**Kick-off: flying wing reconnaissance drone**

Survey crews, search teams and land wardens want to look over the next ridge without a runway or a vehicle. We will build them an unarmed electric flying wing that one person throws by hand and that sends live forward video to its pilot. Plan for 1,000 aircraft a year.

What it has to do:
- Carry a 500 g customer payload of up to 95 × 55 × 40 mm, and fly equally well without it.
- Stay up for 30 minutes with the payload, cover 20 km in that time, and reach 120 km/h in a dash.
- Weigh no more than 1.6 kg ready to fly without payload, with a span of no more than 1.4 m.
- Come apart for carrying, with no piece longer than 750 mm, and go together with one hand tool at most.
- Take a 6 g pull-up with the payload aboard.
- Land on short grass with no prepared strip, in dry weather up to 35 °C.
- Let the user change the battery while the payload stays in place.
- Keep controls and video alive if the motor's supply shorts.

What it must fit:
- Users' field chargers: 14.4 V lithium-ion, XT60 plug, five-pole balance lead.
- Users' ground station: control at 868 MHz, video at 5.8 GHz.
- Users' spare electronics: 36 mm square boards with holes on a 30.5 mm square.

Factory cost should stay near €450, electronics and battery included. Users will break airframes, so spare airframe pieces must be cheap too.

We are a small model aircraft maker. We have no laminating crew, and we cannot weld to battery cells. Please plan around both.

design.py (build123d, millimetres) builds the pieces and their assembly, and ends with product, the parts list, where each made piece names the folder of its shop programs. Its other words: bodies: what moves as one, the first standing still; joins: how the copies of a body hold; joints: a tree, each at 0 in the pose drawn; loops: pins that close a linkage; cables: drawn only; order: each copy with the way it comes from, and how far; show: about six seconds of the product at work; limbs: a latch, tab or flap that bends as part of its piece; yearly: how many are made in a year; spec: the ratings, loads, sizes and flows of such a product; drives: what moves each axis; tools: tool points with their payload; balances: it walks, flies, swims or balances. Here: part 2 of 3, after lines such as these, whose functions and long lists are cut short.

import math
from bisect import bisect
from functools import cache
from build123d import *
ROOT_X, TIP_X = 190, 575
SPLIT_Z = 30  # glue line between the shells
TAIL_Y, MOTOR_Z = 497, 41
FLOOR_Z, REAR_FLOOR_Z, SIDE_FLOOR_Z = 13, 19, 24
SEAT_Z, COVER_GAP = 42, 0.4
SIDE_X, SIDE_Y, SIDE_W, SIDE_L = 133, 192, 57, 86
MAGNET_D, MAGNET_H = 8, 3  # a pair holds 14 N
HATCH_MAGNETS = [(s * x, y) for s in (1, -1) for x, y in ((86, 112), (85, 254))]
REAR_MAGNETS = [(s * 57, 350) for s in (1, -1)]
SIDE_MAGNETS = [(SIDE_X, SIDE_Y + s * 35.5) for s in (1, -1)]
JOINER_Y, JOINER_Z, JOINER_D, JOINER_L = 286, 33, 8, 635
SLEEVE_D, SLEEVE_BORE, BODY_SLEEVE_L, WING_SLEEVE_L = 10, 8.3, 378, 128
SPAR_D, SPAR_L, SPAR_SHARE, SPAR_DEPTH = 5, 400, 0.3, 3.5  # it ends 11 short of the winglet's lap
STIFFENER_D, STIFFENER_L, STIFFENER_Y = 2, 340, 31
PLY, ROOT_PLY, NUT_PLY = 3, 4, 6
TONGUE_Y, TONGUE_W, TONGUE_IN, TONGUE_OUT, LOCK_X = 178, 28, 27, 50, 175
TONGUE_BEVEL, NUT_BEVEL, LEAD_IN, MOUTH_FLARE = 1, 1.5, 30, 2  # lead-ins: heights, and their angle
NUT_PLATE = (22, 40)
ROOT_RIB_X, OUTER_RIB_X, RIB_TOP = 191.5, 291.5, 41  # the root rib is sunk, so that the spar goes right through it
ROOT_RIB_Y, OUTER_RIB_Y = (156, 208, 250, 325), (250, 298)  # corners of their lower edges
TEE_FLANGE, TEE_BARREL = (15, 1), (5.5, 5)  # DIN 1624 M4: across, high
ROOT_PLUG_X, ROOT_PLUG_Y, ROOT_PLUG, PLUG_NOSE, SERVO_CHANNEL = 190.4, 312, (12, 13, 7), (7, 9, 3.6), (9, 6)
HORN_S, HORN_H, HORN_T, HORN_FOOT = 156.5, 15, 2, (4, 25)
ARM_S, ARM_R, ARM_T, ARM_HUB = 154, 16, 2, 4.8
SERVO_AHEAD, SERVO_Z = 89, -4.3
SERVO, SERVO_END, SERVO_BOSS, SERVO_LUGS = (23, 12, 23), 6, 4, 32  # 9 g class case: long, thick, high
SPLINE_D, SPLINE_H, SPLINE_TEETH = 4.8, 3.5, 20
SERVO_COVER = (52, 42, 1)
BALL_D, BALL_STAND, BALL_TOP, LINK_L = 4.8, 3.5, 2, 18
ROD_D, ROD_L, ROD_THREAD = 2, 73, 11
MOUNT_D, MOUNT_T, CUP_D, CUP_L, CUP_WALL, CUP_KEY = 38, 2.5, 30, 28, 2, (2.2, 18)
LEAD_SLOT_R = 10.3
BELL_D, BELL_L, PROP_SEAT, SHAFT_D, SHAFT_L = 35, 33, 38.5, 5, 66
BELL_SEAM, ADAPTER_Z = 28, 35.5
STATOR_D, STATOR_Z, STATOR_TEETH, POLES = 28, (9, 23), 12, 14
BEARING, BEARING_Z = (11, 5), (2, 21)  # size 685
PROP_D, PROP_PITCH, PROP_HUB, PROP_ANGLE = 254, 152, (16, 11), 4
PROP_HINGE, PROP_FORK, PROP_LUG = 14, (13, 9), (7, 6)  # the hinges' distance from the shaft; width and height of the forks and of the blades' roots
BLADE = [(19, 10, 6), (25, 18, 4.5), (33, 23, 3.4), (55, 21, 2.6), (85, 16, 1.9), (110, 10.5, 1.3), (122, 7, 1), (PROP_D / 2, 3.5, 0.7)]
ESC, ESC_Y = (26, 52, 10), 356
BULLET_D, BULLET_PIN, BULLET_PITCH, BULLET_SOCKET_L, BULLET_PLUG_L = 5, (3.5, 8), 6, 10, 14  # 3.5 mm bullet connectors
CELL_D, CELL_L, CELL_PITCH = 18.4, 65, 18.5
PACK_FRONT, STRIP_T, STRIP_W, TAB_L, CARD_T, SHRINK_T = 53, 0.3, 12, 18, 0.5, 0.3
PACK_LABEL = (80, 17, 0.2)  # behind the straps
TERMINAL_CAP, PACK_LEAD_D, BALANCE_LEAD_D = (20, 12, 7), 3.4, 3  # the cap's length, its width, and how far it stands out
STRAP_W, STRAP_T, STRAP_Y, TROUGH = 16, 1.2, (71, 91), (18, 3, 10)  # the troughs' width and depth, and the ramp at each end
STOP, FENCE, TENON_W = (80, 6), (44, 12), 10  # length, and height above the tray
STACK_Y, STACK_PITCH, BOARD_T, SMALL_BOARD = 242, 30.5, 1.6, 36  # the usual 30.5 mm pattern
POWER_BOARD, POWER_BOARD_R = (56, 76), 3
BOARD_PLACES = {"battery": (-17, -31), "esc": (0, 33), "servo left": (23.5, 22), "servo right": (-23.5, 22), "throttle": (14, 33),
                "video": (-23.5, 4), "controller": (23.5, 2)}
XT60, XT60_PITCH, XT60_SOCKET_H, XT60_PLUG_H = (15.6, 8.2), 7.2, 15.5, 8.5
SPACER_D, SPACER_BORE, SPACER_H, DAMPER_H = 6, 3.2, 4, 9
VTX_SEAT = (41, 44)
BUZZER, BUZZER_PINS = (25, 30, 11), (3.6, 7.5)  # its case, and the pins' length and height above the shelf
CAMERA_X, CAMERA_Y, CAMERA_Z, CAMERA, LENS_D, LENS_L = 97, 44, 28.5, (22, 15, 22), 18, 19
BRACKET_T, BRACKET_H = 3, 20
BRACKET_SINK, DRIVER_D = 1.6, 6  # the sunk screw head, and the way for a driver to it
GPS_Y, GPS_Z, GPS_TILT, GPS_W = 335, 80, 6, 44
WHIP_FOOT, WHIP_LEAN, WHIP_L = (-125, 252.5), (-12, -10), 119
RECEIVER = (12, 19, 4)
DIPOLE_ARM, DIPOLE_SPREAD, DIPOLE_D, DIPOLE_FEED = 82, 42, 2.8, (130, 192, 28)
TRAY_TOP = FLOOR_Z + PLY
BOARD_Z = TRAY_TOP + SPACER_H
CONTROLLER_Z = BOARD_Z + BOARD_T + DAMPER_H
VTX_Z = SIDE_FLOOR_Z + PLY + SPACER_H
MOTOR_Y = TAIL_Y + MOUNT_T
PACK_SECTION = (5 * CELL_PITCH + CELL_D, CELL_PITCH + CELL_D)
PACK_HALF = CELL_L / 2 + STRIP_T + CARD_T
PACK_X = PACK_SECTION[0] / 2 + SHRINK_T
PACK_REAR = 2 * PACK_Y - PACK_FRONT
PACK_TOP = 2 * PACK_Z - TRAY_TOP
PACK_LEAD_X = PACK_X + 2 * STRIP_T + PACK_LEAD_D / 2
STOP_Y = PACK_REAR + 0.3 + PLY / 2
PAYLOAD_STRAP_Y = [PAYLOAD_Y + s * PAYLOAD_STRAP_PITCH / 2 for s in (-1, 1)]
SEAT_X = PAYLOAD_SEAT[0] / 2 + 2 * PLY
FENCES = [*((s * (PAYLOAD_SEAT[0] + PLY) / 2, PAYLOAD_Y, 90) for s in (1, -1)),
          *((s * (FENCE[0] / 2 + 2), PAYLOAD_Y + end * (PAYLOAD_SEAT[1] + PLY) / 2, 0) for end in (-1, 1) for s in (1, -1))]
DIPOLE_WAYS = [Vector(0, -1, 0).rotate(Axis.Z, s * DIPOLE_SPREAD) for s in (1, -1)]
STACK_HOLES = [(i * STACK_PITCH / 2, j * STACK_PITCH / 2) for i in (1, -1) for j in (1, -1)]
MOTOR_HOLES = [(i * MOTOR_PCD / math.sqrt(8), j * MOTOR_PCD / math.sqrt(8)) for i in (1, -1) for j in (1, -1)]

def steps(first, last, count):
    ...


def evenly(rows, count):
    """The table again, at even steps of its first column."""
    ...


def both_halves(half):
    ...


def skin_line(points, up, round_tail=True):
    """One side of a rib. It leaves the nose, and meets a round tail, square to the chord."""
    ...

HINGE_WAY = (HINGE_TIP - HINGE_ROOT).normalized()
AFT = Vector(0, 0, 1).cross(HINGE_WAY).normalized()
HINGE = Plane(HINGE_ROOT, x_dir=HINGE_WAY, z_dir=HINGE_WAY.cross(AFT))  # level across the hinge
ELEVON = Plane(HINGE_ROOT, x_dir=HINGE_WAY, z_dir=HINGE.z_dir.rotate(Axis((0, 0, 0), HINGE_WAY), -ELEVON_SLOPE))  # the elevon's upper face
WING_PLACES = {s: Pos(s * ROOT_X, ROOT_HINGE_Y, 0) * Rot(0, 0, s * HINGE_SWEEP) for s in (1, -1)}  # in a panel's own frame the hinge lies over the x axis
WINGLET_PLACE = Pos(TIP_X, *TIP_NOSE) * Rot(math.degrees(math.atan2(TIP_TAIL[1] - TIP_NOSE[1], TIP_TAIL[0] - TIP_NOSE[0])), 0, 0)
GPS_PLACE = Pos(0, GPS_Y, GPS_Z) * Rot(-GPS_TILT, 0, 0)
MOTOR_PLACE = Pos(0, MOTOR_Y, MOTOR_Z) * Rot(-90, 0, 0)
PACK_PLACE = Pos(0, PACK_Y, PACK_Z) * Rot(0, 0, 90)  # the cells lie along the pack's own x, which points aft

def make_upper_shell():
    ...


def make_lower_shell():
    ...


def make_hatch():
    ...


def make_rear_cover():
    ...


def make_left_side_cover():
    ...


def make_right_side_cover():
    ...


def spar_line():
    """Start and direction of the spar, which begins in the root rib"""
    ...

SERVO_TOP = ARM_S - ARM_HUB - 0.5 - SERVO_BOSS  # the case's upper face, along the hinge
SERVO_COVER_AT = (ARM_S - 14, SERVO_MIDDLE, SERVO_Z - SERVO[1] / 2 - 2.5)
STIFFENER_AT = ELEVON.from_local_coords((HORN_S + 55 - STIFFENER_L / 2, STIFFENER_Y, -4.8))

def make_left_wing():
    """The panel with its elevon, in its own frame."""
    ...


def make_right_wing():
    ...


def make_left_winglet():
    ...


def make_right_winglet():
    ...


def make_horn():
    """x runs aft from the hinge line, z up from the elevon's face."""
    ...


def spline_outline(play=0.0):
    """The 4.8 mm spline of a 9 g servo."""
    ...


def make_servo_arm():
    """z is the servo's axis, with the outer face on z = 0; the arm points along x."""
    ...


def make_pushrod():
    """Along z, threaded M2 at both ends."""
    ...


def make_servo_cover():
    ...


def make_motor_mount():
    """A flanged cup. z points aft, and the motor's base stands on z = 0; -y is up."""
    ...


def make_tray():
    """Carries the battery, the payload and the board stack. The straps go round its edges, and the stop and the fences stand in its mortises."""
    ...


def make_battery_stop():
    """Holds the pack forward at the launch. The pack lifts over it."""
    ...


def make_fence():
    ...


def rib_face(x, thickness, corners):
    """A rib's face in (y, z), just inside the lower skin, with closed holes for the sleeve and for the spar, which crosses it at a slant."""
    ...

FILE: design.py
@cache
def make_root_rib():
    """Holds the sleeve, the spar, the tongue and the root plug to one another."""
    with BuildPart() as rib:
        with BuildSketch():
            add(rib_face(ROOT_RIB_X, ROOT_PLY, ROOT_RIB_Y))
            with Locations((TONGUE_Y, SPLIT_Z - PLY / 2)):
                Rectangle(TONGUE_W + 0.2, PLY + 0.15, mode=Mode.SUBTRACT)
            with Locations((ROOT_PLUG_Y, SPLIT_Z)):
                Rectangle(ROOT_PLUG[1] + 0.15, ROOT_PLUG[2] + 0.15, mode=Mode.SUBTRACT)
            with Locations(((ROOT_RIB_Y[1] + JOINER_Y) / 2, SPLIT_Z + 0.5)):
                SlotOverall(50, 9, mode=Mode.SUBTRACT)
        extrude(amount=ROOT_PLY)
    return rib.part


@cache
def make_outer_rib():
    with BuildPart() as rib:
        extrude(rib_face(OUTER_RIB_X, PLY, OUTER_RIB_Y), amount=PLY, dir=(0, 0, 1))
    return rib.part


@cache
def make_transmitter_seat():
    """Takes a 36 mm board on the 30.5 mm pattern, open below it for air; its tail carries the whip."""
    half, front, tail = VTX_SEAT[0] / 2, VTX_SEAT[1] / 2, WHIP_FOOT[1] - SIDE_Y + 6
    with BuildPart() as seat:
        with BuildSketch() as plan:
            Polygon((-half, -front), (half, -front), (half, tail), (0, tail), (0, front), (-half, front), align=None)
            fillet(plan.vertices(), 3)
            Circle(10, mode=Mode.SUBTRACT)
            with Locations(*STACK_HOLES):
                Circle(1.6, mode=Mode.SUBTRACT)
        extrude(amount=PLY)
    return seat.part


def lead_in(x, z, inward, height):
    """What a bevel takes from the edge along y at (x, z). inward: the signs of the ways into the wood."""
    along_x, along_z = inward
    with BuildPart() as wedge:
        with BuildSketch(Plane.XZ):
            Polygon((x, z), (x + along_x * height / math.tan(math.radians(LEAD_IN)), z), (x, z + along_z * height), align=None)
        extrude(amount=50, both=True)
    return wedge.part


TONGUE_TIP = ROOT_X - TONGUE_IN - LOCK_X


@cache
def tongue_blank():
    tip, root, half = TONGUE_TIP, ROOT_X + TONGUE_OUT - LOCK_X, TONGUE_W / 2
    with BuildPart() as tongue:
        with BuildSketch() as plan:
            Polygon((tip, 3 - half), (tip + 10, -half), (root, -half), (root, half), (tip + 10, half), (tip, half - 3), align=None)
            fillet(plan.vertices(), 3)
            Circle(2.4, mode=Mode.SUBTRACT)
        extrude(amount=PLY)
    return tongue.part


@cache
def make_tongue():
    """Glued into the wing's root; its tapered and bevelled end keys into the body, and the wing screw passes through it at x = 0."""
    with BuildPart() as tongue:
        add(tongue_blank())
        add([lead_in(TONGUE_TIP, 0, (1, 1), TONGUE_BEVEL), lead_in(TONGUE_TIP, PLY, (1, -1), TONGUE_BEVEL)], mode=Mode.SUBTRACT)
    return tongue.part


@cache
def nut_plate_blank():
    with BuildPart() as plate:
        with BuildSketch():
            RectangleRounded(*NUT_PLATE, 3)
            Circle(TEE_BARREL[0] / 2 - 0.05, mode=Mode.SUBTRACT)
        extrude(amount=NUT_PLY)
    return plate.part


@cache
def make_nut_plate():
    """Its lower outer edge is bevelled for the tongue."""
    with BuildPart() as plate:
        add(nut_plate_blank())
        add(lead_in(NUT_PLATE[0] / 2, 0, (-1, 1), NUT_BEVEL), mode=Mode.SUBTRACT)
    return plate.part


@cache
def make_camera_bracket():
    """A U in plan, about the camera's middle. The outer screw clamps the camera; the inner one's head is its pivot, and lifts out of a slot with it."""
    half, back = CAMERA[0] / 2 + BRACKET_T, CAMERA[1] / 2 + 7.5
    with BuildPart() as bracket:
        with BuildSketch(Plane.XY.offset(-CAMERA[2] / 2)) as plan:
            with Locations((0, (back - CAMERA[1] / 2) / 2)):
                RectangleRounded(2 * half, back + CAMERA[1] / 2, 1)
            with Locations((0, back - BRACKET_T)):
                Rectangle(CAMERA[0], 40, align=(Align.CENTER, Align.MAX), mode=Mode.SUBTRACT)
        extrude(amount=BRACKET_H)
        with Locations(Plane((half, 0, 0), z_dir=(1, 0, 0))):
            CounterBoreHole(1.15, 2.25, BRACKET_SINK, BRACKET_T + 1)
        with BuildSketch(Plane.YZ.offset(-CAMERA[0] / 2)):
            with Locations((0, BRACKET_H / 2)):
                SlotCenterToCenter(BRACKET_H, 4.3, rotation=90)
        extrude(amount=-BRACKET_SINK - 0.3, mode=Mode.SUBTRACT)
        with Locations((0, back, -2)):  # notch for the lead
            Box(14, 2 * BRACKET_T + 2, BRACKET_H, align=(Align.CENTER, Align.CENTER, Align.MIN), mode=Mode.SUBTRACT)
    return bracket.part


@cache
def make_spacer():
    with BuildPart() as spacer:
        Cylinder(SPACER_D / 2, SPACER_H, align=(Align.CENTER, Align.CENTER, Align.MIN))
        Hole(SPACER_BORE / 2)
    return spacer.part


@cache
def make_power_board():
    """Shunt, current amplifier, 5 V converter and the sockets of servos, throttle and video."""
    with BuildPart() as board:
        with BuildSketch():
            RectangleRounded(*POWER_BOARD, POWER_BOARD_R)
            for place, hole in (("battery", 4.5), ("esc", 3)):  # for the XT60 socket and the speed controller's leads
                with Locations(BOARD_PLACES[place]), GridLocations(XT60_PITCH, 0, 2, 1):
                    Circle(hole / 2, mode=Mode.SUBTRACT)
            with Locations(*STACK_HOLES):
                Circle(1.6, mode=Mode.SUBTRACT)
        extrude(amount=BOARD_T)
    return board.part


# ================================================================ Bought units
STANDING = (Align.CENTER, Align.CENTER, Align.MIN)
HANGING = (Align.CENTER, Align.CENTER, Align.MAX)


def tube(outside, bore, length):
    with BuildPart() as part:
        with BuildSketch():
            Circle(outside / 2)
            if bore:
                Circle(bore / 2, mode=Mode.SUBTRACT)
        extrude(amount=length)
    return part.part


def screw(size, length, head_d, head_h, drive, dome=0.3):
    """A screw whose head stands on z = 0; drive is the width of its hexagon socket, or 0 for a cross recess."""
    with BuildPart() as part:
        Cylinder(head_d / 2, head_h, align=STANDING)
        fillet(part.edges().sort_by(Axis.Z)[-1], dome)
        Cylinder(size / 2, length, align=HANGING)
        with BuildSketch(Plane.XY.offset(head_h)):
            if drive:
                RegularPolygon(drive / 2, 6, major_radius=False)
            else:
                Rectangle(size, size / 4)
                Rectangle(size / 4, size)
        extrude(amount=-0.55 * head_h, mode=Mode.SUBTRACT)
    return part.part


def nut(size, flats, height, collar=0.0):
    with BuildPart() as part:
        with BuildSketch():
            RegularPolygon(flats / 2, 6, major_radius=False)
        extrude(amount=height)
        if collar:
            with Locations((0, 0, height)):
                Cone(0.47 * flats, 0.4 * flats, collar, align=STANDING)
        Hole(size / 2)
    return part.part


def make_tee_nut():
    """Its four prongs, which bite into the plate, are left off"""
    with BuildPart() as part:
        Cylinder(TEE_FLANGE[0] / 2, TEE_FLANGE[1], align=STANDING)
        Cylinder(TEE_BARREL[0] / 2, TEE_BARREL[1], align=HANGING)
        Hole(2)
    return part.part


def make_cell():
    with BuildPart() as cell:
        Cylinder(CELL_D / 2, CELL_L - 1.2, align=STANDING)
        chamfer(cell.edges().filter_by(GeomType.CIRCLE), 0.4)
        Cylinder(3.3, CELL_L, align=STANDING)
    return cell.part


def cell_strip(length, width, start):
    """Strip across a row of cell ends; it begins at x = start."""
    with BuildPart() as strip:
        with BuildSketch():
            with Locations((start + length / 2, 0)):
                RectangleRounded(length, width, 3)
        extrude(amount=STRIP_T)
    return strip.part


def make_series_strip():
    return cell_strip(5 * CELL_PITCH + STRIP_W, STRIP_W, -2.5 * CELL_PITCH - STRIP_W / 2)


def make_bridge_plate():
    return cell_strip(2 * CELL_PITCH + STRIP_W, CELL_PITCH + STRIP_W, -2.5 * CELL_PITCH - STRIP_W / 2)


def make_terminal_strip():
    """Its tab is bent round the pack's end, and the lead is soldered to it there."""
    start, bend = 0.5 * CELL_PITCH - STRIP_W / 2, PACK_X + 2 * STRIP_T
    with BuildPart() as strip:
        with BuildSketch():
            with Locations((start, 0)):
                Rectangle(bend - start, STRIP_W, align=(Align.MIN, Align.CENTER))
        extrude(amount=STRIP_T)
        with Locations((bend, 0, STRIP_T)):
            Box(STRIP_T, STRIP_W, TAB_L, align=(Align.MAX, Align.CENTER, Align.MAX))
    return strip.part


def make_end_card():
    """Insulates the strips at one end of the pack."""
    with BuildPart() as card:
        with BuildSketch():
            RectangleRounded(PACK_SECTION[0] - 0.4, PACK_SECTION[1] - 0.4, CELL_D / 2)
        extrude(amount=CARD_T)
    return card.part


def pack_outline():
    """The pack's section over its sleeve."""
    with BuildSketch() as section:
        RectangleRounded(*(v + 2 * SHRINK_T for v in PACK_SECTION), CELL_D / 2 + SHRINK_T)
    return section.sketch


def make_pack_sleeve():
    """Shrunk round the cells and over the rims of the end cards; the terminal strips pass through two slits into their cap."""
    with BuildPart() as sleeve:
        extrude(Plane.YZ * pack_outline(), amount=PACK_HALF + SHRINK_T, both=True)
        with BuildSketch(Plane.YZ):
            RectangleRounded(*PACK_SECTION, CELL_D / 2)
        extrude(amount=PACK_HALF, both=True, mode=Mode.SUBTRACT)
        with BuildSketch(Plane.YZ):
            RectangleRounded(*(v - 10 for v in PACK_SECTION), 5)
        extrude(amount=CELL_L, both=True, mode=Mode.SUBTRACT)
        with Locations(*((CELL_L / 2, PACK_SECTION[0] / 2, layer * CELL_PITCH / 2) for layer in (1, -1))):
            Box(1, 12, STRIP_W + 0.6, mode=Mode.SUBTRACT)
    return sleeve.part


def make_terminal_cap():
    """Potting resin, cast over both tabs and their joints. It keeps the poles apart and grips the leads: no bare metal leaves the pack."""
    length, width, proud = TERMINAL_CAP
    rear = Plane.YZ.offset(PACK_HALF + SHRINK_T)
    with BuildPart() as cap:
        with BuildSketch(rear) as section:
            with Locations((PACK_X + proud, 0)):
                Rectangle(width, PACK_SECTION[1] + 2 * SHRINK_T, align=(Align.MAX, Align.CENTER))
            fillet(section.vertices().group_by(Axis.X)[-1], 4)
            add(pack_outline(), mode=Mode.SUBTRACT)
        extrude(amount=-length)
        with BuildSketch(rear):
            with Locations(*((PACK_LEAD_X, layer * CELL_PITCH / 2) for layer in (1, -1))):
                Circle(PACK_LEAD_D / 2)
            with Locations((PACK_LEAD_X, 0)):
                Circle(BALANCE_LEAD_D / 2)
        extrude(amount=4 - length, mode=Mode.SUBTRACT)
        add([pack_end(1, layer * CELL_PITCH / 2) * make_terminal_strip() for layer in (1, -1)], mode=Mode.SUBTRACT)
    return cap.part


def strap_loop(half_outline, top_radius=0.0):
    """A closed strap round this outline, in (x, z) from the tray's underside."""
    with BuildSketch() as inside:
        Polygon(*both_halves(half_outline), align=None)
        if top_radius:
            fillet(inside.vertices().group_by(Axis.Y)[-1], top_radius)
    with BuildPart() as strap:
        with BuildSketch(Plane.XZ):
            offset(inside.sketch, amount=STRAP_T)
            add(inside.sketch, mode=Mode.SUBTRACT)
        extrude(amount=STRAP_W / 2, both=True)
    return strap.part


def make_strap():
    """Round the pack and the tray."""
    return strap_loop([(PACK_X, 0), (PACK_X, PACK_TOP - FLOOR_Z)], CELL_D / 2 + SHRINK_T)


def make_payload_strap():
    """Round the payload and the tray. With the seat empty it is drawn down onto the fences."""
    return strap_loop([(SEAT_X, 0), (SEAT_X, PLY), (SEAT_X - PLY, PLY + FENCE[1])])


def make_motor_stator():
    """Vented base, bearing tube and toothed stator. z points aft from the mounting face."""
    low, high = STATOR_Z
    with BuildPart() as stator:
        with BuildSketch():
            Circle(BELL_D / 2 - 0.5)
            with PolarLocations(LEAD_SLOT_R + 0.6, 4):
                SlotOverall(8.4, 5.4, rotation=90, mode=Mode.SUBTRACT)
            with Locations((0, -BELL_D / 2)):  # the upper vent is open to the rim, and shows the phase leads
                Rectangle(8.4, BELL_D - 2 * LEAD_SLOT_R - 1.2, mode=Mode.SUBTRACT)
            with Locations(*MOTOR_HOLES):
                Circle(1.5, mode=Mode.SUBTRACT)
        extrude(amount=4.5)
        Cylinder(6.8, BEARING_Z[1] + BEARING[1], align=STANDING)
        with BuildSketch(Plane.XY.offset(low)):
            Circle(STATOR_D / 2)
            Circle(STATOR_D / 2 - 1, mode=Mode.SUBTRACT)
            with PolarLocations(STATOR_D / 2, STATOR_TEETH, 180 / STATOR_TEETH):
                Rectangle(4, 1.6, mode=Mode.SUBTRACT)
            Circle(8.4)
            with PolarLocations(10.7, STATOR_TEETH):
                Rectangle(5.4, 2.2)
        extrude(amount=high - low)
        Hole(BEARING[0] / 2 - 1)
        Cylinder(BEARING[0] / 2, BEARING_Z[0] + BEARING[1], align=STANDING, mode=Mode.SUBTRACT)
        with Locations((0, 0, BEARING_Z[1])):
            Cylinder(BEARING[0] / 2, BEARING[1], align=STANDING, mode=Mode.SUBTRACT)
    return stator.part


def make_motor_bell():
    """The steel can with its magnets, the vented aluminium end beyond a seam, and the screwed-on M5 propeller shaft, in the stator's frame."""
    outer, inner, top = BELL_D / 2, BELL_D / 2 - 1, BEARING_Z[1] + BEARING[1]
    with BuildPart() as bell:
        with BuildSketch(Plane.XZ):
            Polygon((0, 0.6), (3.4, 0.6), (3.4, BEARING_Z[0] - 0.05), (2.48, BEARING_Z[0] - 0.05), (2.48, top + 0.05), (3.4, top + 0.05), (3.4, BELL_L - 3.5), (inner, BELL_L - 4.5),
                    (inner, 5.5), (outer, 5.5), (outer, BELL_SEAM - 0.4), (outer - 0.4, BELL_SEAM), (outer, BELL_SEAM + 0.4), (outer, BELL_L - 2), (outer - 1.5, BELL_L),
                    (11, BELL_L + 0.5), (10.5, ADAPTER_Z), (6, ADAPTER_Z), (6, PROP_SEAT), (SHAFT_D / 2, PROP_SEAT),
                    (SHAFT_D / 2, SHAFT_L - 0.6), (SHAFT_D / 2 - 0.6, SHAFT_L), (0, SHAFT_L), align=None)
        revolve(axis=Axis.Z)
        with BuildSketch(Plane.XY.offset(STATOR_Z[0])):
            with PolarLocations(STATOR_D / 2 + 1.55, POLES):
                Rectangle(2.3, 5)
        extrude(amount=STATOR_Z[1] - STATOR_Z[0])
        with BuildSketch(Plane.XY.offset(BELL_L - 6)):
            with PolarLocations(13.4, 6):
                SlotOverall(8, 3.6, rotation=90)
        extrude(amount=8, mode=Mode.SUBTRACT)
        with BuildSketch(Plane.XY.offset(ADAPTER_Z)):  # heads of the shaft's four screws
            with PolarLocations(8.3, 4, 45):
                Circle(1.9)
                RegularPolygon(0.75, 6, major_radius=False, mode=Mode.SUBTRACT)
        extrude(amount=2)
    return bell.part


def make_propeller():
    """10 x 6, two folding blades, clockwise from behind. z points aft from the hub's front face. The blades are drawn spread along x,
    in one with their hub; when the motor is braked they swing aft about their pins."""
    sections = []
    for radius, chord, thick in [*evenly(BLADE[:-2], 10), *BLADE[-2:]]:
        pitch = min(math.atan(PROP_PITCH / (2 * math.pi * radius)), math.radians(36))
        way, up = Vector(0, math.cos(pitch), math.sin(pitch)), Vector(0, math.sin(pitch), -math.cos(pitch))
        stations = [(1 - math.cos(a)) / 2 for a in steps(0, math.pi, 9)]
        lines = [[Vector(radius, 0, PROP_HUB[1] / 2) + way * (chord * (u - 0.45)) + up * (share * thick * math.sqrt(round(u * (1 - u), 9)) * (2.5 - u)) for u in stations] for share in (0.75, -0.25)]
        sections.append(Wire([skin_line(line, up) for line in lines]))
    blade = Solid.make_loft(sections)
    middle = PROP_HUB[1] / 2
    hinges = [(s * PROP_HINGE, middle) for s in (1, -1)]
    with BuildPart() as propeller:
        Cylinder(PROP_HUB[0] / 2, PROP_HUB[1], align=STANDING)
        with BuildSketch(Plane.XZ):
            with Locations((0, middle)):
                SlotCenterToCenter(2 * PROP_HINGE, PROP_FORK[1])
        extrude(amount=PROP_FORK[0] / 2, both=True)
        with Locations(*((s * (PROP_HINGE + 2), 0, middle - PROP_LUG[1] / 2 - 0.1) for s in (1, -1))):  # open aft; the floor keeps the blades from swinging forward
            Box(13, PROP_LUG[0] + 0.4, 10, align=STANDING, mode=Mode.SUBTRACT)
        with BuildSketch(Plane.XZ):  # pins
            with Locations(*hinges):
                Circle(1.5)
        extrude(amount=PROP_FORK[0] / 2 + 0.5, both=True)
        with BuildSketch(Plane.XZ):  # roots of the blades
            with Locations(*((s * (PROP_HINGE + 2.5), middle) for s in (1, -1))):
                SlotCenterToCenter(5, PROP_LUG[1])
        extrude(amount=PROP_LUG[0] / 2, both=True)
        add([blade, blade.rotate(Axis.Z, 180)])
        Hole(SHAFT_D / 2 + 0.05)
    return propeller.part


def make_speed_controller():
    with BuildPart() as esc:
        Box(*ESC, align=STANDING)
        fillet(esc.edges().filter_by(Axis.Y), 2.5)
        with BuildSketch(Plane((0, ESC[1] / 2, ESC[2] / 2), x_dir=(1, 0, 0), z_dir=(0, 1, 0))):  # sockets of the three phases
            with GridLocations(BULLET_PITCH, 0, 3, 1):
                Circle(BULLET_D / 2)
                Circle(BULLET_PIN[0] / 2, mode=Mode.SUBTRACT)
        extrude(amount=BULLET_SOCKET_L)
    return esc.part


def make_phase_plug():
    with BuildPart() as plug:
        Cylinder(BULLET_PIN[0] / 2, BULLET_PIN[1], align=HANGING)
        chamfer(plug.edges().sort_by(Axis.Z)[0], 0.6)
        Cylinder(BULLET_D / 2, BULLET_PLUG_L, align=STANDING)
    return plug.part


def make_servo_case():
    """z is the output's axis, from the case's upper face; x runs aft."""
    length, thick, height = SERVO
    middle = SERVO_END - length / 2
    with BuildPart() as case:
        with Locations((middle, 0, 0)):
            Box(length, thick, height, align=HANGING)
        with Locations((middle, 0, -4.5)):
            Box(SERVO_LUGS, thick, 2, align=HANGING)
        with BuildSketch():
            Circle(thick / 2 - 0.3)
            with Locations((-6, 0)):
                Circle(2.7)
        extrude(amount=SERVO_BOSS)
        with BuildSketch(Plane.XY.offset(-4)):
            with Locations((middle - 14, 0), (middle + 14, 0)):
                Circle(1)
        extrude(amount=-3, mode=Mode.SUBTRACT)
        with Locations((0, 0, SERVO_BOSS)):
            Hole(2.52, 7)
    return case.part


def make_servo_output():
    with BuildPart() as output:
        with Locations((0, 0, SERVO_BOSS)):
            Cylinder(2.5, 6.95, align=HANGING)
        with BuildSketch(Plane.XY.offset(SERVO_BOSS)):
            Polygon(*spline_outline(), align=None)
        extrude(amount=SPLINE_H)
        with Locations((0, 0, SERVO_BOSS + SPLINE_H)):
            Hole(1, 5)
    return output.part


def make_link_ball():
    """The ball's middle is the origin, and its collar stands on z = -BALL_STAND."""
    with BuildPart() as ball:
        Sphere(BALL_D / 2)
        split(bisect_by=Plane.XY.offset(BALL_TOP), keep=Keep.BOTTOM)
        Cylinder(1.5, BALL_STAND, align=HANGING)
        with Locations((0, 0, -BALL_STAND)):
            Cylinder(2.2, 0.8, align=STANDING)
        Hole(1.03)
    return ball.part


def make_link_socket():
    """An eye round the ball, and a shank along x that the rod screws into."""
    with BuildPart() as socket:
        Cylinder(3.7, 2.4)
        with Locations((3, 0, 0)):
            Box(4, 3.4, 2.4, align=(Align.MIN, Align.CENTER, Align.CENTER))
        with BuildSketch(Plane.YZ.offset(5.5)):
            Circle(2.2)
        extrude(amount=LINK_L - 5.5)
        with BuildSketch(Plane.YZ.offset(LINK_L)):
            Circle(ROD_D / 2)
        extrude(amount=-ROD_THREAD, mode=Mode.SUBTRACT)
        Sphere(BALL_D / 2 + 0.03, mode=Mode.SUBTRACT)
    return socket.part


def make_root_socket():
    """Three-pole wing socket; its mouth is on x = 0. Its funnel takes the plug's nose from 2 off centre, 2 before the pins touch."""
    depth, width, height = PLUG_NOSE
    with BuildPart() as socket:
        Box(*ROOT_PLUG, align=(Align.MAX, Align.CENTER, Align.CENTER))
        with BuildSketch(Plane.YZ):
            Rectangle(width + 0.2, height + 0.2)
        extrude(amount=-depth, mode=Mode.SUBTRACT)
        chamfer(socket.faces().sort_by(Axis.X)[-1].inner_wires()[0].edges(), 1.1)
        with BuildSketch(Plane.YZ.offset(-depth)):
            with GridLocations(2.54, 0, 3, 1):
                Circle(0.5)
        extrude(amount=3)
    return socket.part


def make_root_plug():
    with BuildPart() as plug:
        Box(*ROOT_PLUG, align=(Align.MIN, Align.CENTER, Align.CENTER))
        Box(*PLUG_NOSE, align=(Align.MAX, Align.CENTER, Align.CENTER))
        chamfer(plug.edges().group_by(Axis.X)[0], 0.9)
        with BuildSketch(Plane.YZ.offset(-PLUG_NOSE[0])):
            with GridLocations(2.54, 0, 3, 1):
                Circle(0.55)
        extrude(amount=5, mode=Mode.SUBTRACT)
    return plug.part


def xt60_outline(shrink=0.0):
    """Two cut corners key the XT60 plug."""
    x, y = XT60[0] / 2 - shrink, XT60[1] / 2 - shrink
    return [(x, -y), (x, y), (2.2 - x, y), (-x, y - 2.2), (-x, 2.2 - y), (2.2 - x, -y)]


def make_battery_socket():
    with BuildPart() as socket:
        with BuildSketch():
            Polygon(*xt60_outline(), align=None)
        extrude(amount=XT60_SOCKET_H)
        with BuildSketch(Plane.XY.offset(XT60_SOCKET_H)):
            Polygon(*xt60_outline(0.9), align=None)
            with GridLocations(XT60_PITCH, 0, 2, 1):
                Circle(1.75, mode=Mode.SUBTRACT)
        extrude(amount=-7.5, mode=Mode.SUBTRACT)
    return socket.part


def make_battery_plug():
    with BuildPart() as plug:
        with BuildSketch():
            Polygon(*xt60_outline(), align=None)
        extrude(amount=XT60_PLUG_H)
        with BuildSketch():
            Polygon(*xt60_outline(0.9), align=None)
            with GridLocations(XT60_PITCH, 0, 2, 1):
                Circle(1.75, mode=Mode.SUBTRACT)
        extrude(amount=-7.2)
    return plug.part


def make_pack_label():
    """Forbids charging once any cell has fallen below its maker's limit."""
    with BuildPart() as label:
        Box(*PACK_LABEL, align=STANDING)
    return label.part


def make_buzzer():
    """Warns of a low cell. Its case begins at y = 0, and the balance plug goes onto the five pins ahead of it."""
    length, height = BUZZER_PINS
    with BuildPart() as buzzer:
        Box(*BUZZER, align=(Align.CENTER, Align.MIN, Align.MIN))
        with Locations((0, 0, height)), GridLocations(2.5, 0, 5, 1):
            Box(1.2, length, 1.2, align=(Align.CENTER, Align.MAX, Align.CENTER))  # drawn with the plug's sprung contacts round them
        with Locations((0, 19, BUZZER[2])):  # mouth of the sounder
            Hole(3, 2)
    return buzzer.part


def make_balance_plug():
    """Five poles at 2.5 mm, for the charger."""
    with BuildPart() as plug:
        Box(14.8, 7.8, 4, align=STANDING)
        with Locations((0, 3.9, 2)), GridLocations(2.5, 0, 5, 1):
            Box(1.2, 8, 1.2, mode=Mode.SUBTRACT)
    return plug.part


def make_damper():
    """Rubber standoff with an M3 thread below and an M3 stud above."""
    with BuildPart() as damper:
        Cylinder(SPACER_D / 2, DAMPER_H, align=STANDING)
        Cylinder(1.5, DAMPER_H + 6, align=STANDING)
        Cylinder(1.5, 4.5, align=STANDING, mode=Mode.SUBTRACT)
    return damper.part


def small_board():
    with BuildPart() as board:
        with BuildSketch():
            RectangleRounded(SMALL_BOARD, SMALL_BOARD, 2.5)
            with Locations(*STACK_HOLES):
                Circle(1.55, mode=Mode.SUBTRACT)
        extrude(amount=BOARD_T)
    return board.part


def make_flight_controller():
    with BuildPart() as controller:
        add(small_board())
        with Locations((0, 0, BOARD_T)):
            Box(10, 10, 1.5, align=STANDING)  # processor
            with Locations((-9, 4), (9, -4), (0, 9)):  # gyroscope, barometer, text overlay
                Box(4, 4, 1, align=STANDING)
            with PolarLocations(SMALL_BOARD / 2 - 2.2, 4):  # sockets for the leads
                Box(4.4, 18, 3, align=STANDING)
    return controller.part


def make_video_transmitter():
    with BuildPart() as transmitter:
        add(small_board())
        with Locations((0, 0, -2.5)):  # a heat spreader on each face
            Box(22, 26, 2.5 + BOARD_T + 4.5, align=STANDING)
        with Locations((0, 0, BOARD_T + 2)), GridLocations(4, 0, 5, 1):
            Box(2, SMALL_BOARD, 3, align=STANDING, mode=Mode.SUBTRACT)
        with Locations((0, SMALL_BOARD / 2 - 2.2, BOARD_T)):
            Box(14, 4.4, 3, align=STANDING)
    return transmitter.part


def make_receiver():
    with BuildPart() as receiver:
        Box(*RECEIVER, align=STANDING)
        fillet(receiver.edges().filter_by(Axis.Y), 1)
    return receiver.part


def make_dipole():
    """About its feed point: a block that stands on the side bay's floor, and two limber arms."""
    with BuildPart() as dipole:
        with Locations((0, 0, SIDE_FLOOR_Z - DIPOLE_FEED[2])):
            Box(10, 8, 7, align=STANDING)
        for way in DIPOLE_WAYS:
            with Locations(Plane(way * 2, z_dir=way)):
                Cylinder(DIPOLE_D / 2, DIPOLE_ARM - 2, align=STANDING)
    return dipole.part


def make_whip():
    """A right-angle foot, a sleeve, the coaxial stalk and the radiator at its tip."""
    with BuildPart() as whip:
        Box(8, 8, 7, align=STANDING)
        with Locations(Pos(0, 0, 5) * Rot(*WHIP_LEAN, 0)):
            Cylinder(2.2, 36, align=STANDING)
            Cylinder(0.9, WHIP_L, align=STANDING)
        with Locations(Pos(0, 0, 5) * Rot(*WHIP_LEAN, 0) * Pos(0, 0, WHIP_L + 2)):
            Cylinder(2.2, 17, align=HANGING)
    return whip.part


def make_camera():
    """It looks along -y, with an M12 lens and an M2 hole in each side."""
    with BuildPart() as camera:
        Box(*CAMERA)
        fillet(camera.edges().filter_by(Axis.Y), 2)
        with BuildSketch(Plane.XY):
            front = -CAMERA[1] / 2
            Polygon((0, front), (LENS_D / 2 - 1, front), (LENS_D / 2 - 1, front - 5), (LENS_D / 2 - 2, front - 5), (LENS_D / 2 - 2, front - 7), (LENS_D / 2, front - 8),
                    (LENS_D / 2, front - LENS_L + 0.6), (LENS_D / 2 - 0.6, front - LENS_L), (6.5, front - LENS_L), (5.5, front - LENS_L + 1.5), (0, front - LENS_L + 0.5), align=None)
        revolve(axis=Axis.Y)
        with Locations((0, CAMERA[1] / 2 + 1.5, 6)):  # socket
            Box(14, 3, 5)
        with Locations(*(Plane((s * CAMERA[0] / 2, 0, 0), z_dir=(s, 0, 0)) for s in (1, -1))):
            Hole(1, 5)
    return camera.part


def make_satellite_receiver():
    with BuildPart() as receiver:
        with BuildSketch():
            RectangleRounded(GPS_W, GPS_W, 2)
        extrude(amount=3.5)
        with BuildSketch(Plane.XY.offset(3.5)):
            Rectangle(GPS_W - 4, GPS_W - 4)
        with BuildSketch(Plane.XY.offset(9)):
            Rectangle(GPS_W - 15, GPS_W - 15)
        loft()
    return receiver.part


# ================================================================ Places
SIDES = (1, -1)  # left, right


def flipped(point, side):
    point = Vector(point)
    return Vector(side * point.X, point.Y, point.Z)


def placed(origin, x_dir, z_dir, side):
    """The place, on either side, of a piece that is symmetric about its own XZ plane."""
    return Location(Plane(flipped(origin, side), x_dir=flipped(x_dir, side), z_dir=flipped(z_dir, side)))


def laid_flat(plane, at, side):
    """The same for a sheet that is symmetric about its own XY plane."""
    return placed(plane.from_local_coords(at), plane.x_dir, plane.z_dir * side, side)


def along(start, way, side=1):
    return Location(Plane(flipped(start, side), z_dir=flipped(way, side)))


def servo_axis(s):
    return HINGE.from_local_coords((s, -SERVO_AHEAD, SERVO_Z))


ARM_BALL = servo_axis(ARM_S + BALL_STAND) + HINGE.z_dir * ARM_R
HORN_BALL = ELEVON.from_local_coords((HORN_S - HORN_T / 2 - BALL_STAND, 0, HORN_H))
ROD_WAY = (HORN_BALL - ARM_BALL).normalized()
EYE_AXIS = (HINGE_WAY - ROD_WAY * HINGE_WAY.dot(ROD_WAY)).normalized()
ROD_START = (ARM_BALL + HORN_BALL) / 2 - ROD_WAY * (ROD_L / 2)
BALLS = [(ARM_BALL, HINGE_WAY, ROD_WAY), (HORN_BALL, -HINGE_WAY, -ROD_WAY)]  # middle, way to the screw's head, way of the link
PROP_PLACE = MOTOR_PLACE * Rot(0, 0, -PROP_ANGLE)
SOCKET_AT = (BOARD_PLACES["battery"][0], STACK_Y + BOARD_PLACES["battery"][1], BOARD_Z + BOARD_T)
RECEIVER_AT = (SIDE_X + 11, SIDE_Y + 4, SIDE_FLOOR_Z)
BUZZER_AT = (-56, 240, SPLIT_Z)
BALANCE_AT = (BUZZER_AT[0], BUZZER_AT[1] - 3.9, SPLIT_Z + BUZZER_PINS[1] - 2)
PHASE_Y, ESC_Z = ESC_Y + ESC[1] / 2 + BULLET_SOCKET_L, REAR_FLOOR_Z + ESC[2] / 2
STACKS = [(0, STACK_Y, FLOOR_Z), (-SIDE_X, SIDE_Y, SIDE_FLOOR_Z)]
SEAT_MAGNETS = HATCH_MAGNETS + REAR_MAGNETS + SIDE_MAGNETS + [(-x, y) for x, y in SIDE_MAGNETS]
# Cells in the pack's frame, upper layer first, each from the left: place, and the way that the plus pole points. The groups run in series
# from the upper right (pack plus) over the upper left and lower left to the lower right (pack minus).
CELLS = [(((k - 2.5) * CELL_PITCH, layer * CELL_PITCH / 2), layer * (-1 if k < 3 else 1)) for layer in (1, -1) for k in range(6)]


def pack_end(side, z=0.0, out=0.0):
    """On the cells' ends at the pack's rear (1) or front (-1), in the pack's frame, with x running along the row."""
    return Location(Plane((side * (CELL_L / 2 + out), 0, z), x_dir=(0, 1, 0), z_dir=(side, 0, 0)))


def rib_place(x, thickness, side):
    """A rib's own x and y are the aircraft's y and z."""
    return Location(Plane.YZ.offset(side * (x + thickness / 2) - thickness / 2))


if __name__ == "__main__":
    magnet, cell = tube(MAGNET_D, 0, MAGNET_H), make_cell()
    wing_sleeve, spar, stiffener = tube(SLEEVE_D, SLEEVE_BORE, WING_SLEEVE_L), tube(SPAR_D, 3, SPAR_L), tube(STIFFENER_D, 0, STIFFENER_L)
    servo_case, servo_output, link_ball, link_socket = make_servo_case(), make_servo_output(), make_link_ball(), make_link_socket()
    root_socket, root_plug, tee_nut, damper, strap = make_root_socket(), make_root_plug(), make_tee_nut(), make_damper(), make_strap()
    bearing = tube(BEARING[0], SHAFT_D, BEARING[1])
    motor_screw, board_screw, wing_screw = screw(3, 6, 5.5, 3, 2.5), screw(3, 12, 5.7, 1.65, 2, 1.4), screw(4, 10, 7.6, 2.2, 2.5, 1.9)
    link_screw, small_screw, link_nut, board_nut = screw(2, 10, 3.8, 2, 1.5, 0.2), screw(2, 4, 4, 1.6, 0, 0.8), nut(2, 4, 1.6, 0.6), nut(3, 5.5, 2.4, 1.6)
    transmitter_screw, phase_plug = screw(3, 14, 5.7, 1.65, 2, 1.4), make_phase_plug()
    down, upward = Rot(180, 0, 0), Rot(90, 0, 0)
    assembly = Compound(children=[
        Location() * make_lower_shell(),  # Lower shell-1
        Location() * make_upper_shell(),  # Upper shell-1
        Location() * make_hatch(),  # Hatch-1
        Location() * make_rear_cover(),  # Rear cover-1
        Location() * make_left_side_cover(),  # Left side cover-1
        Location() * make_right_side_cover(),  # Right side cover-1
        WING_PLACES[1] * make_left_wing(),  # Left wing-1
        WING_PLACES[-1] * make_right_wing(),  # Right wing-1
        WINGLET_PLACE * make_left_winglet(),  # Left winglet-1
        Pos(-2 * TIP_X, 0, 0) * WINGLET_PLACE * make_right_winglet(),  # Right winglet-1
        *[Pos(x, y, SEAT_Z - MAGNET_H) * magnet for x, y in SEAT_MAGNETS],  # Seat magnet
        *[Pos(x, y, SEAT_Z) * magnet for x, y in SEAT_MAGNETS],  # Cover magnet
        along((-BODY_SLEEVE_L / 2, JOINER_Y, JOINER_Z), (1, 0, 0)) * tube(SLEEVE_D, SLEEVE_BORE, BODY_SLEEVE_L),  # Body sleeve-1
        along((-JOINER_L / 2, JOINER_Y, JOINER_Z), (1, 0, 0)) * tube(JOINER_D, 6, JOINER_L),  # Joiner-1
        *[along((ROOT_X + 0.2, JOINER_Y, JOINER_Z), (1, 0, 0), s) * wing_sleeve for s in SIDES],  # Wing sleeve
        *[along(*spar_line(), s) * spar for s in SIDES],  # Spar
        *[rib_place(ROOT_RIB_X, ROOT_PLY, s) * make_root_rib() for s in SIDES],  # Root rib
        *[rib_place(OUTER_RIB_X, PLY, s) * make_outer_rib() for s in SIDES],  # Outer rib
        *[placed((LOCK_X, TONGUE_Y, SPLIT_Z - PLY), (1, 0, 0), (0, 0, 1), s) * make_tongue() for s in SIDES],  # Tongue
        *[placed((LOCK_X, TONGUE_Y, SPLIT_Z), (1, 0, 0), (0, 0, 1), s) * make_nut_plate() for s in SIDES],  # Nut plate
        *[Pos(s * LOCK_X, TONGUE_Y, SPLIT_Z + NUT_PLY) * tee_nut for s in SIDES],  # Tee nut
        *[Pos(s * LOCK_X, TONGUE_Y, SPLIT_Z - PLY) * down * wing_screw for s in SIDES],  # Wing screw
        *[placed((ROOT_X - 0.1, ROOT_PLUG_Y, SPLIT_Z), (1, 0, 0), (0, 0, 1), s) * root_socket for s in SIDES],  # Root socket
        *[placed((ROOT_PLUG_X, ROOT_PLUG_Y, SPLIT_Z), (1, 0, 0), (0, 0, 1), s) * root_plug for s in SIDES],  # Root plug
        *[along(STIFFENER_AT, HINGE_WAY, s) * stiffener for s in SIDES],  # Elevon stiffener
        *[placed(ELEVON.from_local_coords((HORN_S, 0, 0)), ELEVON.y_dir, ELEVON.z_dir, s) * make_horn() for s in SIDES],  # Horn

        *[placed(servo_axis(SERVO_TOP), AFT, HINGE_WAY, s) * servo_case for s in SIDES],  # Servo case
        *[placed(servo_axis(SERVO_TOP), HINGE.z_dir, HINGE_WAY, s) * servo_output for s in SIDES],  # Servo output
        *[placed(servo_axis(ARM_S), HINGE.z_dir, HINGE_WAY, s) * make_servo_arm() for s in SIDES],  # Servo arm
        *[along(servo_axis(ARM_S), HINGE_WAY, s) * screw(2, 5, 4, 1.6, 0, 0.8) for s in SIDES],  # Arm screw
        *[laid_flat(HINGE, Vector(SERVO_COVER_AT) - Vector(0, 0, SERVO_COVER[2] / 2), s) * make_servo_cover() for s in SIDES],  # Servo cover
        *[along(at, out, s) * link_ball for s in SIDES for at, out, _ in BALLS],  # Link ball
        *[placed(at, way, EYE_AXIS, s) * link_socket for s in SIDES for at, _, way in BALLS],  # Link socket
        *[along(at + out * BALL_TOP, out, s) * link_screw for s in SIDES for at, out, _ in BALLS],  # Link screw
        *[along(at - out * (BALL_STAND + ARM_T), -out, s) * link_nut for s in SIDES for at, out, _ in BALLS],  # Link nut
        *[along(ROD_START, ROD_WAY, s) * make_pushrod() for s in SIDES],  # Pushrod
        MOTOR_PLACE * make_motor_mount(),  # Motor mount-1
        MOTOR_PLACE * make_motor_stator(),  # Motor stator-1
        *[MOTOR_PLACE * Pos(0, 0, z) * bearing for z in BEARING_Z],  # Motor bearing
        PROP_PLACE * make_motor_bell(),  # Motor bell-1
        *[MOTOR_PLACE * Pos(x, y, -MOUNT_T) * down * motor_screw for x, y in MOTOR_HOLES],  # Motor screw
        PROP_PLACE * Pos(0, 0, PROP_SEAT) * make_propeller(),  # Propeller-1
        PROP_PLACE * Pos(0, 0, PROP_SEAT + PROP_HUB[1]) * tube(10, 5.3, 1),  # Propeller washer-1
        PROP_PLACE * Pos(0, 0, PROP_SEAT + PROP_HUB[1] + 1) * nut(5, 8, 4.7, 1.5),  # Propeller nut-1
        Pos(0, ESC_Y, REAR_FLOOR_Z) * make_speed_controller(),  # Speed controller-1
        *[along((BULLET_PITCH * k, PHASE_Y, ESC_Z), (0, 1, 0)) * phase_plug for k in (-1, 0, 1)],  # Phase plug
        Pos(0, 0, FLOOR_Z) * make_tray(),  # Tray-1
        Pos(0, STOP_Y, TRAY_TOP) * upward * make_battery_stop(),  # Battery stop-1
        *[Pos(x, y, TRAY_TOP) * Rot(0, 0, turn) * upward * make_fence() for x, y, turn in FENCES],  # Fence
        Pos(*STACKS[1]) * make_transmitter_seat(),  # Transmitter seat-1
        *[Pos(*STACKS[0]) * Pos(x, y) * down * board_screw for x, y in STACK_HOLES],  # Board screw
        *[Pos(*STACKS[1]) * Pos(x, y) * down * transmitter_screw for x, y in STACK_HOLES],  # Transmitter screw
        *[Pos(x0 + x, y0 + y, z + PLY) * make_spacer() for x0, y0, z in STACKS for x, y in STACK_HOLES],  # Spacer
        Pos(0, STACK_Y, BOARD_Z) * make_power_board(),  # Power board-1
        *[Pos(x, STACK_Y + y, BOARD_Z + BOARD_T) * damper for x, y in STACK_HOLES],  # Damper
        Pos(0, STACK_Y, CONTROLLER_Z) * make_flight_controller(),  # Flight controller-1
        Pos(-SIDE_X, SIDE_Y, VTX_Z) * make_video_transmitter(),  # Video transmitter-1
        *[Pos(x0 + x, y0 + y, z + BOARD_T) * board_nut for (x0, y0, _), z in zip(STACKS, (CONTROLLER_Z, VTX_Z)) for x, y in STACK_HOLES],  # Board nut
        Pos(*WHIP_FOOT, SIDE_FLOOR_Z + PLY) * make_whip(),  # Whip-1
        Pos(*RECEIVER_AT) * make_receiver(),  # Receiver-1
        Pos(*DIPOLE_FEED) * make_dipole(),  # Dipole-1
        GPS_PLACE * make_satellite_receiver(),  # Satellite receiver-1
        Pos(CAMERA_X, CAMERA_Y, CAMERA_Z) * make_camera(),  # Camera-1
        Pos(CAMERA_X, CAMERA_Y, CAMERA_Z) * make_camera_bracket(),  # Camera bracket-1
        *[along((CAMERA_X + s * (CAMERA[0] / 2 + arm), CAMERA_Y, CAMERA_Z), (s, 0, 0)) * small_screw for s, arm in ((1, BRACKET_T - BRACKET_SINK), (-1, 0))],  # Camera screw
        *[PACK_PLACE * along((-pole * CELL_L / 2, y, z), (pole, 0, 0)) * cell for (y, z), pole in CELLS],  # Cell
        *[PACK_PLACE * pack_end(-1, layer * CELL_PITCH / 2) * make_series_strip() for layer in (1, -1)],  # Series strip
        PACK_PLACE * pack_end(1) * make_bridge_plate(),  # Bridge plate-1
        *[PACK_PLACE * pack_end(1, layer * CELL_PITCH / 2) * make_terminal_strip() for layer in (1, -1)],  # Terminal strip
        *[PACK_PLACE * pack_end(s, out=STRIP_T) * make_end_card() for s in (-1, 1)],  # End card
        PACK_PLACE * make_pack_sleeve(),  # Pack sleeve-1
        PACK_PLACE * make_terminal_cap(),  # Terminal cap-1
        *[Pos(0, y, FLOOR_Z) * strap for y in STRAP_Y],  # Strap
        *[Pos(0, y, FLOOR_Z) * make_payload_strap() for y in PAYLOAD_STRAP_Y],  # Payload strap
        Pos(*SOCKET_AT) * make_battery_socket(),  # Battery socket-1
        Pos(*SOCKET_AT) * Pos(0, 0, XT60_SOCKET_H) * make_battery_plug(),  # Battery plug-1
        Pos(*BALANCE_AT) * make_balance_plug(),  # Balance plug-1
        Pos(*BUZZER_AT) * make_buzzer(),  # Buzzer-1
        Pos(0, PACK_REAR - 10, PACK_TOP) * make_pack_label(),  # Pack label-1
    ])


# ================================================================ The product
def xyz(point, side=1):
    return [round(v, 3) for v in flipped(point, side)]


def copies(piece, first, last=None):
    return [f"{piece}-{k}" for k in range(first, (last or first) + 1)]


def made(name, material, finish, **more):
    return {name: {"folder": name.lower().replace(" ", "_"), "material": material, "finish": finish, **more}}


def bought(name, what, finish=None, material=None, grams=None, **more):
    return {name: {k: v for k, v in {"bought": what, "finish": finish, "material": material, "grams": grams, **more}.items() if v is not None}}


def thread(d, pitch, start, end, male=False):
    return {"male": male, "d": d, "pitch": pitch, "from": list(start), "to": list(end)}


MOULDINGS = ["Lower shell", "Upper shell", "Hatch", "Rear cover", *(f"{hand} {name}" for name in ("side cover", "wing", "winglet") for hand in ("Left", "Right"))]
# The 35 mm can is a 2814 of 112 g. Wound for 1000 rpm/V (0.0095 N m/A), it turns the 10 x 6 propeller at 12,300 rpm standing at full throttle on 14.4 V:
# 0.39 N m and 43 A in windings and battery alike, 47 A on a full pack, on which it runs up to 14,500 rpm at 140 km/h
MOTOR_UNIT = "brushless outrunner motor 2814 1000 rpm/V 14.8 V 50 A"
SERVO_UNIT = "9 g class metal gear servo 5 V 0.2 N m"
LINK_UNIT = "ball link M2 with 4.8 mm ball"
PACK_UNIT = "lithium-ion battery pack 4S3P 14.4 V 7.8 Ah 105 A"
CARBON = ("black plastic", "carbon fibre")

pieces = {
    **{key: value for name in MOULDINGS for key, value in made(name, "foam", "#dcdde0 foam").items()},
    **made("Horn", "PA6", "black plastic"),
    **made("Servo arm", "PA6", "white plastic"),
    **made("Pushrod", "stainless steel 304", "stainless steel", threads=[thread(2, 0.4, (0, 0, z), (0, 0, z + ROD_THREAD), True) for z in (0, ROD_L - ROD_THREAD)]),
    **made("Servo cover", "ABS", "white plastic"),
    **made("Motor mount", "PA6-GF30", "black plastic"),
    **made("Tray", "plywood", "plywood"),
    **made("Battery stop", "plywood", "plywood"),
    **made("Fence", "plywood", "plywood"),
    **made("Transmitter seat", "plywood", "plywood"),
    **made("Root rib", "plywood", "plywood"),
    **made("Outer rib", "plywood", "plywood"),
    **made("Tongue", "plywood", "plywood"),
    **made("Nut plate", "plywood", "plywood"),
    **made("Camera bracket", "PA12", "black plastic"),
    **made("Spacer", "acetal (POM)", "black plastic"),
    **made("Power board", "FR4", "green"),
    **bought("Seat magnet", "MAGNET 8x3"),
    **bought("Cover magnet", "MAGNET 8x3"),
    **bought("Body sleeve", "carbon tube 10 x 8.3 x 378", *CARBON, 14.3),
    **bought("Joiner", "carbon tube 8 x 6 x 635", *CARBON, 21),
    **bought("Wing sleeve", "carbon tube 10 x 8.3 x 128", *CARBON, 4.8),
    **bought("Spar", "carbon tube 5 x 3 x 400", *CARBON, 7.8),
    **bought("Elevon stiffener", "carbon rod 2 x 340", *CARBON, 1.7),
    **bought("Tee nut", "tee nut DIN 1624 M4 x 6", "zinc steel", "steel", 1.7, threads=[thread(4, 0.7, (0, 0, TEE_FLANGE[1]), (0, 0, -TEE_BARREL[1]))]),
    **bought("Wing screw", "ISO7380 M4x10"),  # with a nylon locking patch
    **bought("Root socket", "three-pole self-aligning wing socket 3 A", "black plastic", "plastic", 1.2),
    **bought("Root plug", "three-pole self-aligning wing plug 3 A", "black plastic", "plastic", 1.5),
    **bought("Servo case", SERVO_UNIT, "#30343c plastic", "plastic", 11.5),
    **bought("Servo output", SERVO_UNIT, "brass", "brass", 1.5, threads=[thread(2, 0.4, (0, 0, SERVO_BOSS + SPLINE_H), (0, 0, SERVO_BOSS + SPLINE_H - 5))]),
    **bought("Arm screw", "ISO7045 M2x5"),  # with thread locker
    **bought("Link ball", LINK_UNIT, "nickel", "brass", 0.4),
    **bought("Link socket", LINK_UNIT, "black plastic", "PA6", 0.3, threads=[thread(2, 0.4, (LINK_L, 0, 0), (LINK_L - ROD_THREAD, 0, 0))]),
    **bought("Link screw", "ISO4762 M2x10"),
    **bought("Link nut", "ISO10511 M2"),
    **bought("Motor stator", MOTOR_UNIT, "black paint", "aluminium, steel and copper", 56, threads=[thread(3, 0.5, (x, y, 0), (x, y, 4.5)) for x, y in MOTOR_HOLES]),
    **bought("Motor bearing", MOTOR_UNIT, "steel", "steel", 1.9),
    **bought("Motor bell", MOTOR_UNIT, "black paint", "aluminium and steel", 52, threads=[thread(5, 0.8, (0, 0, SHAFT_L), (0, 0, PROP_SEAT + PROP_HUB[1] - 2), True)]),
    **bought("Motor screw", "ISO4762 M3x6"),  # with thread locker; a long key reaches them from the rear bay
    **bought("Propeller", "two-blade folding pusher propeller 10 x 6 inch 14500 rpm", "#26272a plastic", "PA6-GF30", 22),
    **bought("Propeller washer", "ISO7089 M5"),
    **bought("Propeller nut", "ISO7040 M5"),
    **bought("Speed controller", "brushless speed controller 60 A 2-6S", "red plastic", "electronics", 38),
    **bought("Phase plug", "bullet plug 3.5 mm 60 A", "black plastic", "brass", 0.8),
    **bought("Board screw", "ISO7380 M3x12"),  # with thread locker
    **bought("Transmitter screw", "ISO7380 M3x14"),
    **bought("Board nut", "ISO10511 M3"),
    **bought("Damper", "anti-vibration standoff M3 6 x 9", "black rubber", "rubber and brass", 0.9,
             threads=[thread(3, 0.5, (0, 0, 0), (0, 0, 4.5)), thread(3, 0.5, (0, 0, DAMPER_H + 6), (0, 0, DAMPER_H), True)]),
    **bought("Flight controller", "flight controller 36 x 36 with gyroscope, barometer and text overlay 5 V 1 W", "#1d2a4a plastic", "FR4", 8),
    **bought("Video transmitter", "video transmitter 5.8 GHz 2 W 7-26 V 36 x 36", "#a8281e paint", "aluminium", 18),
    **bought("Whip", "whip aerial 5.8 GHz", "black plastic", "plastic", 5),
    **bought("Receiver", "control receiver 868 MHz 5 V 0.5 W", "black plastic", "FR4", 1.5),
    **bought("Dipole", "V dipole aerial 868 MHz, arms 82 mm", "black plastic", "plastic", 4),
    **bought("Satellite receiver", "satellite receiver 5 V 0.3 W", "#26272a plastic", "plastic", 18),
    **bought("Camera", "video camera 1200 lines 120 degrees 5 V 0.6 W", "black plastic", "plastic", 5.8,
             threads=[thread(2, 0.4, (s * CAMERA[0] / 2, 0, 0), (s * (CAMERA[0] / 2 - 5), 0, 0)) for s in SIDES]),
    **bought("Camera screw", "ISO7045 M2x4"),  # with thread locker, in brass inserts
    **bought("Cell", PACK_UNIT, "#4f9f6a plastic", "steel", 46),
    **bought("Series strip", PACK_UNIT, "nickel", "steel", 3.3),
    **bought("Bridge plate", PACK_UNIT, "nickel", "steel", 4),
    **bought("Terminal strip", PACK_UNIT, "nickel", "steel", 1.9),
    **bought("End card", PACK_UNIT, "#5f8f72 card", "card", 1.5),
    **bought("Pack sleeve", PACK_UNIT, "#c0281e plastic", "PVC", 5, flexible=True),
    **bought("Terminal cap", "polyurethane potting resin", "black plastic", "resin", 6),
    **bought("Strap", "hook-and-loop strap 16 x 400", "#a8201e fabric", "fabric", 4),
    **bought("Payload strap", "hook-and-loop strap 16 x 400", "#a8201e fabric", "fabric", 4),
    **bought("Battery socket", "XT60 board socket 60 A", "yellow plastic", "PA6", 3.5),
    **bought("Balance plug", "five-pole balance plug 2.5 mm", "white plastic", "PA6", 0.5),
    **bought("Buzzer", "low-cell buzzer 4S with five pins", "black plastic", "plastic", 9),  # set to 3.3 V a cell
    **bought("Pack label", "printed polyester label 80 x 17", "yellow plastic", "plastic", 0.4),
    **bought("Battery plug", "XT60 plug 60 A", "yellow plastic", "PA6", 3.5),
}

bodies = {"airframe": [], "propeller": ["Motor bell-1", "Propeller-1", "Propeller washer-1", "Propeller nut-1"]}
joints = [{"name": "propeller", "type": "hinge", "on": "airframe", "moves": "propeller", "at": [0, MOTOR_Y + BELL_L / 2, MOTOR_Z], "axis": [0, -1, 0]}]
drives = [{"joint": "propeller", "by": ["Motor stator-1", "Motor bell-1"], "rated": 0.32, "peak": 0.46, "speed": 73800, "brake": False}]  # at 35 and 50 A
loops, limbs = [], []
joins = [["Upper shell-1", "Lower shell-1", "glue"], ["Body sleeve-1", "Upper shell-1", "glue"], ["Body sleeve-1", "Lower shell-1", "glue"],
         ["Motor mount-1", "Upper shell-1", "glue"], ["Tray-1", "Lower shell-1", "glue"], ["Transmitter seat-1", "Lower shell-1", "glue"],
         *([name, "Tray-1", "glue"] for name in ("Battery stop-1", *copies("Fence", 1, len(FENCES)))),
         # Bonded in as studs, so that the boards come off from above
         *([name, "Tray-1", "glue"] for name in copies("Board screw", 1, 4)), *([name, "Transmitter seat-1", "glue"] for name in copies("Transmitter screw", 1, 4)),
         # Hot-melt, which alcohol releases; the servos, their covers and the root sockets likewise
         ["Camera bracket-1", "Lower shell-1", "glue"], ["Whip-1", "Transmitter seat-1", "glue"],
         # Self-adhesive hook-and-loop pads that pull apart by hand, not drawn
         ["Satellite receiver-1", "Rear cover-1", "glue"], *([name, "Lower shell-1", "glue"] for name in ("Speed controller-1", "Receiver-1", "Dipole-1", "Buzzer-1")),
         ["Battery socket-1", "Power board-1", "solder"],
         # Plugs hold by their sprung contacts, and are pulled by hand
         ["Battery plug-1", "Battery socket-1", "press"], ["Balance plug-1", "Buzzer-1", "press"], *([name, "Speed controller-1", "press"] for name in copies("Phase plug", 1, 3)),
         # Each strap is wound round the tray and its load, drawn tight through its buckle, and closed on itself. It is drawn as a plain loop
         *([strap, held, "tie"] for strap in copies("Strap", 1, 2) for held in ("Pack sleeve-1", "Tray-1")), *([strap, "Tray-1", "tie"] for strap in copies("Payload strap", 1, 2))]
COVERS = {"Hatch-1": (1, 4), "Rear cover-1": (5, 6), "Left side cover-1": (7, 8), "Right side cover-1": (9, 10)}  # and their magnets
for cover, (first, last) in COVERS.items():
    for k in range(first, last + 1):
        joins += [[f"Seat magnet-{k}", "Upper shell-1", "glue"], [f"Cover magnet-{k}", cover, "glue"], [f"Cover magnet-{k}", f"Seat magnet-{k}", "magnet"]]
STRIPS = {"Series strip-1": copies("Cell", 1, 6), "Series strip-2": copies("Cell", 7, 12), "Bridge plate-1": copies("Cell", 1, 3) + copies("Cell", 7, 9),
          "Terminal strip-1": copies("Cell", 4, 6), "Terminal strip-2": copies("Cell", 10, 12)}
joins += [[strip, cell, "weld"] for strip, cells in STRIPS.items() for cell in cells]  # the pack maker's spot welds
joins += [["End card-1", "Series strip-1", "glue"], ["End card-2", "Bridge plate-1", "glue"], ["Terminal cap-1", "Pack sleeve-1", "glue"], ["Pack label-1", "Pack sleeve-1", "glue"]]

panel_groups, panel_steps = [], []
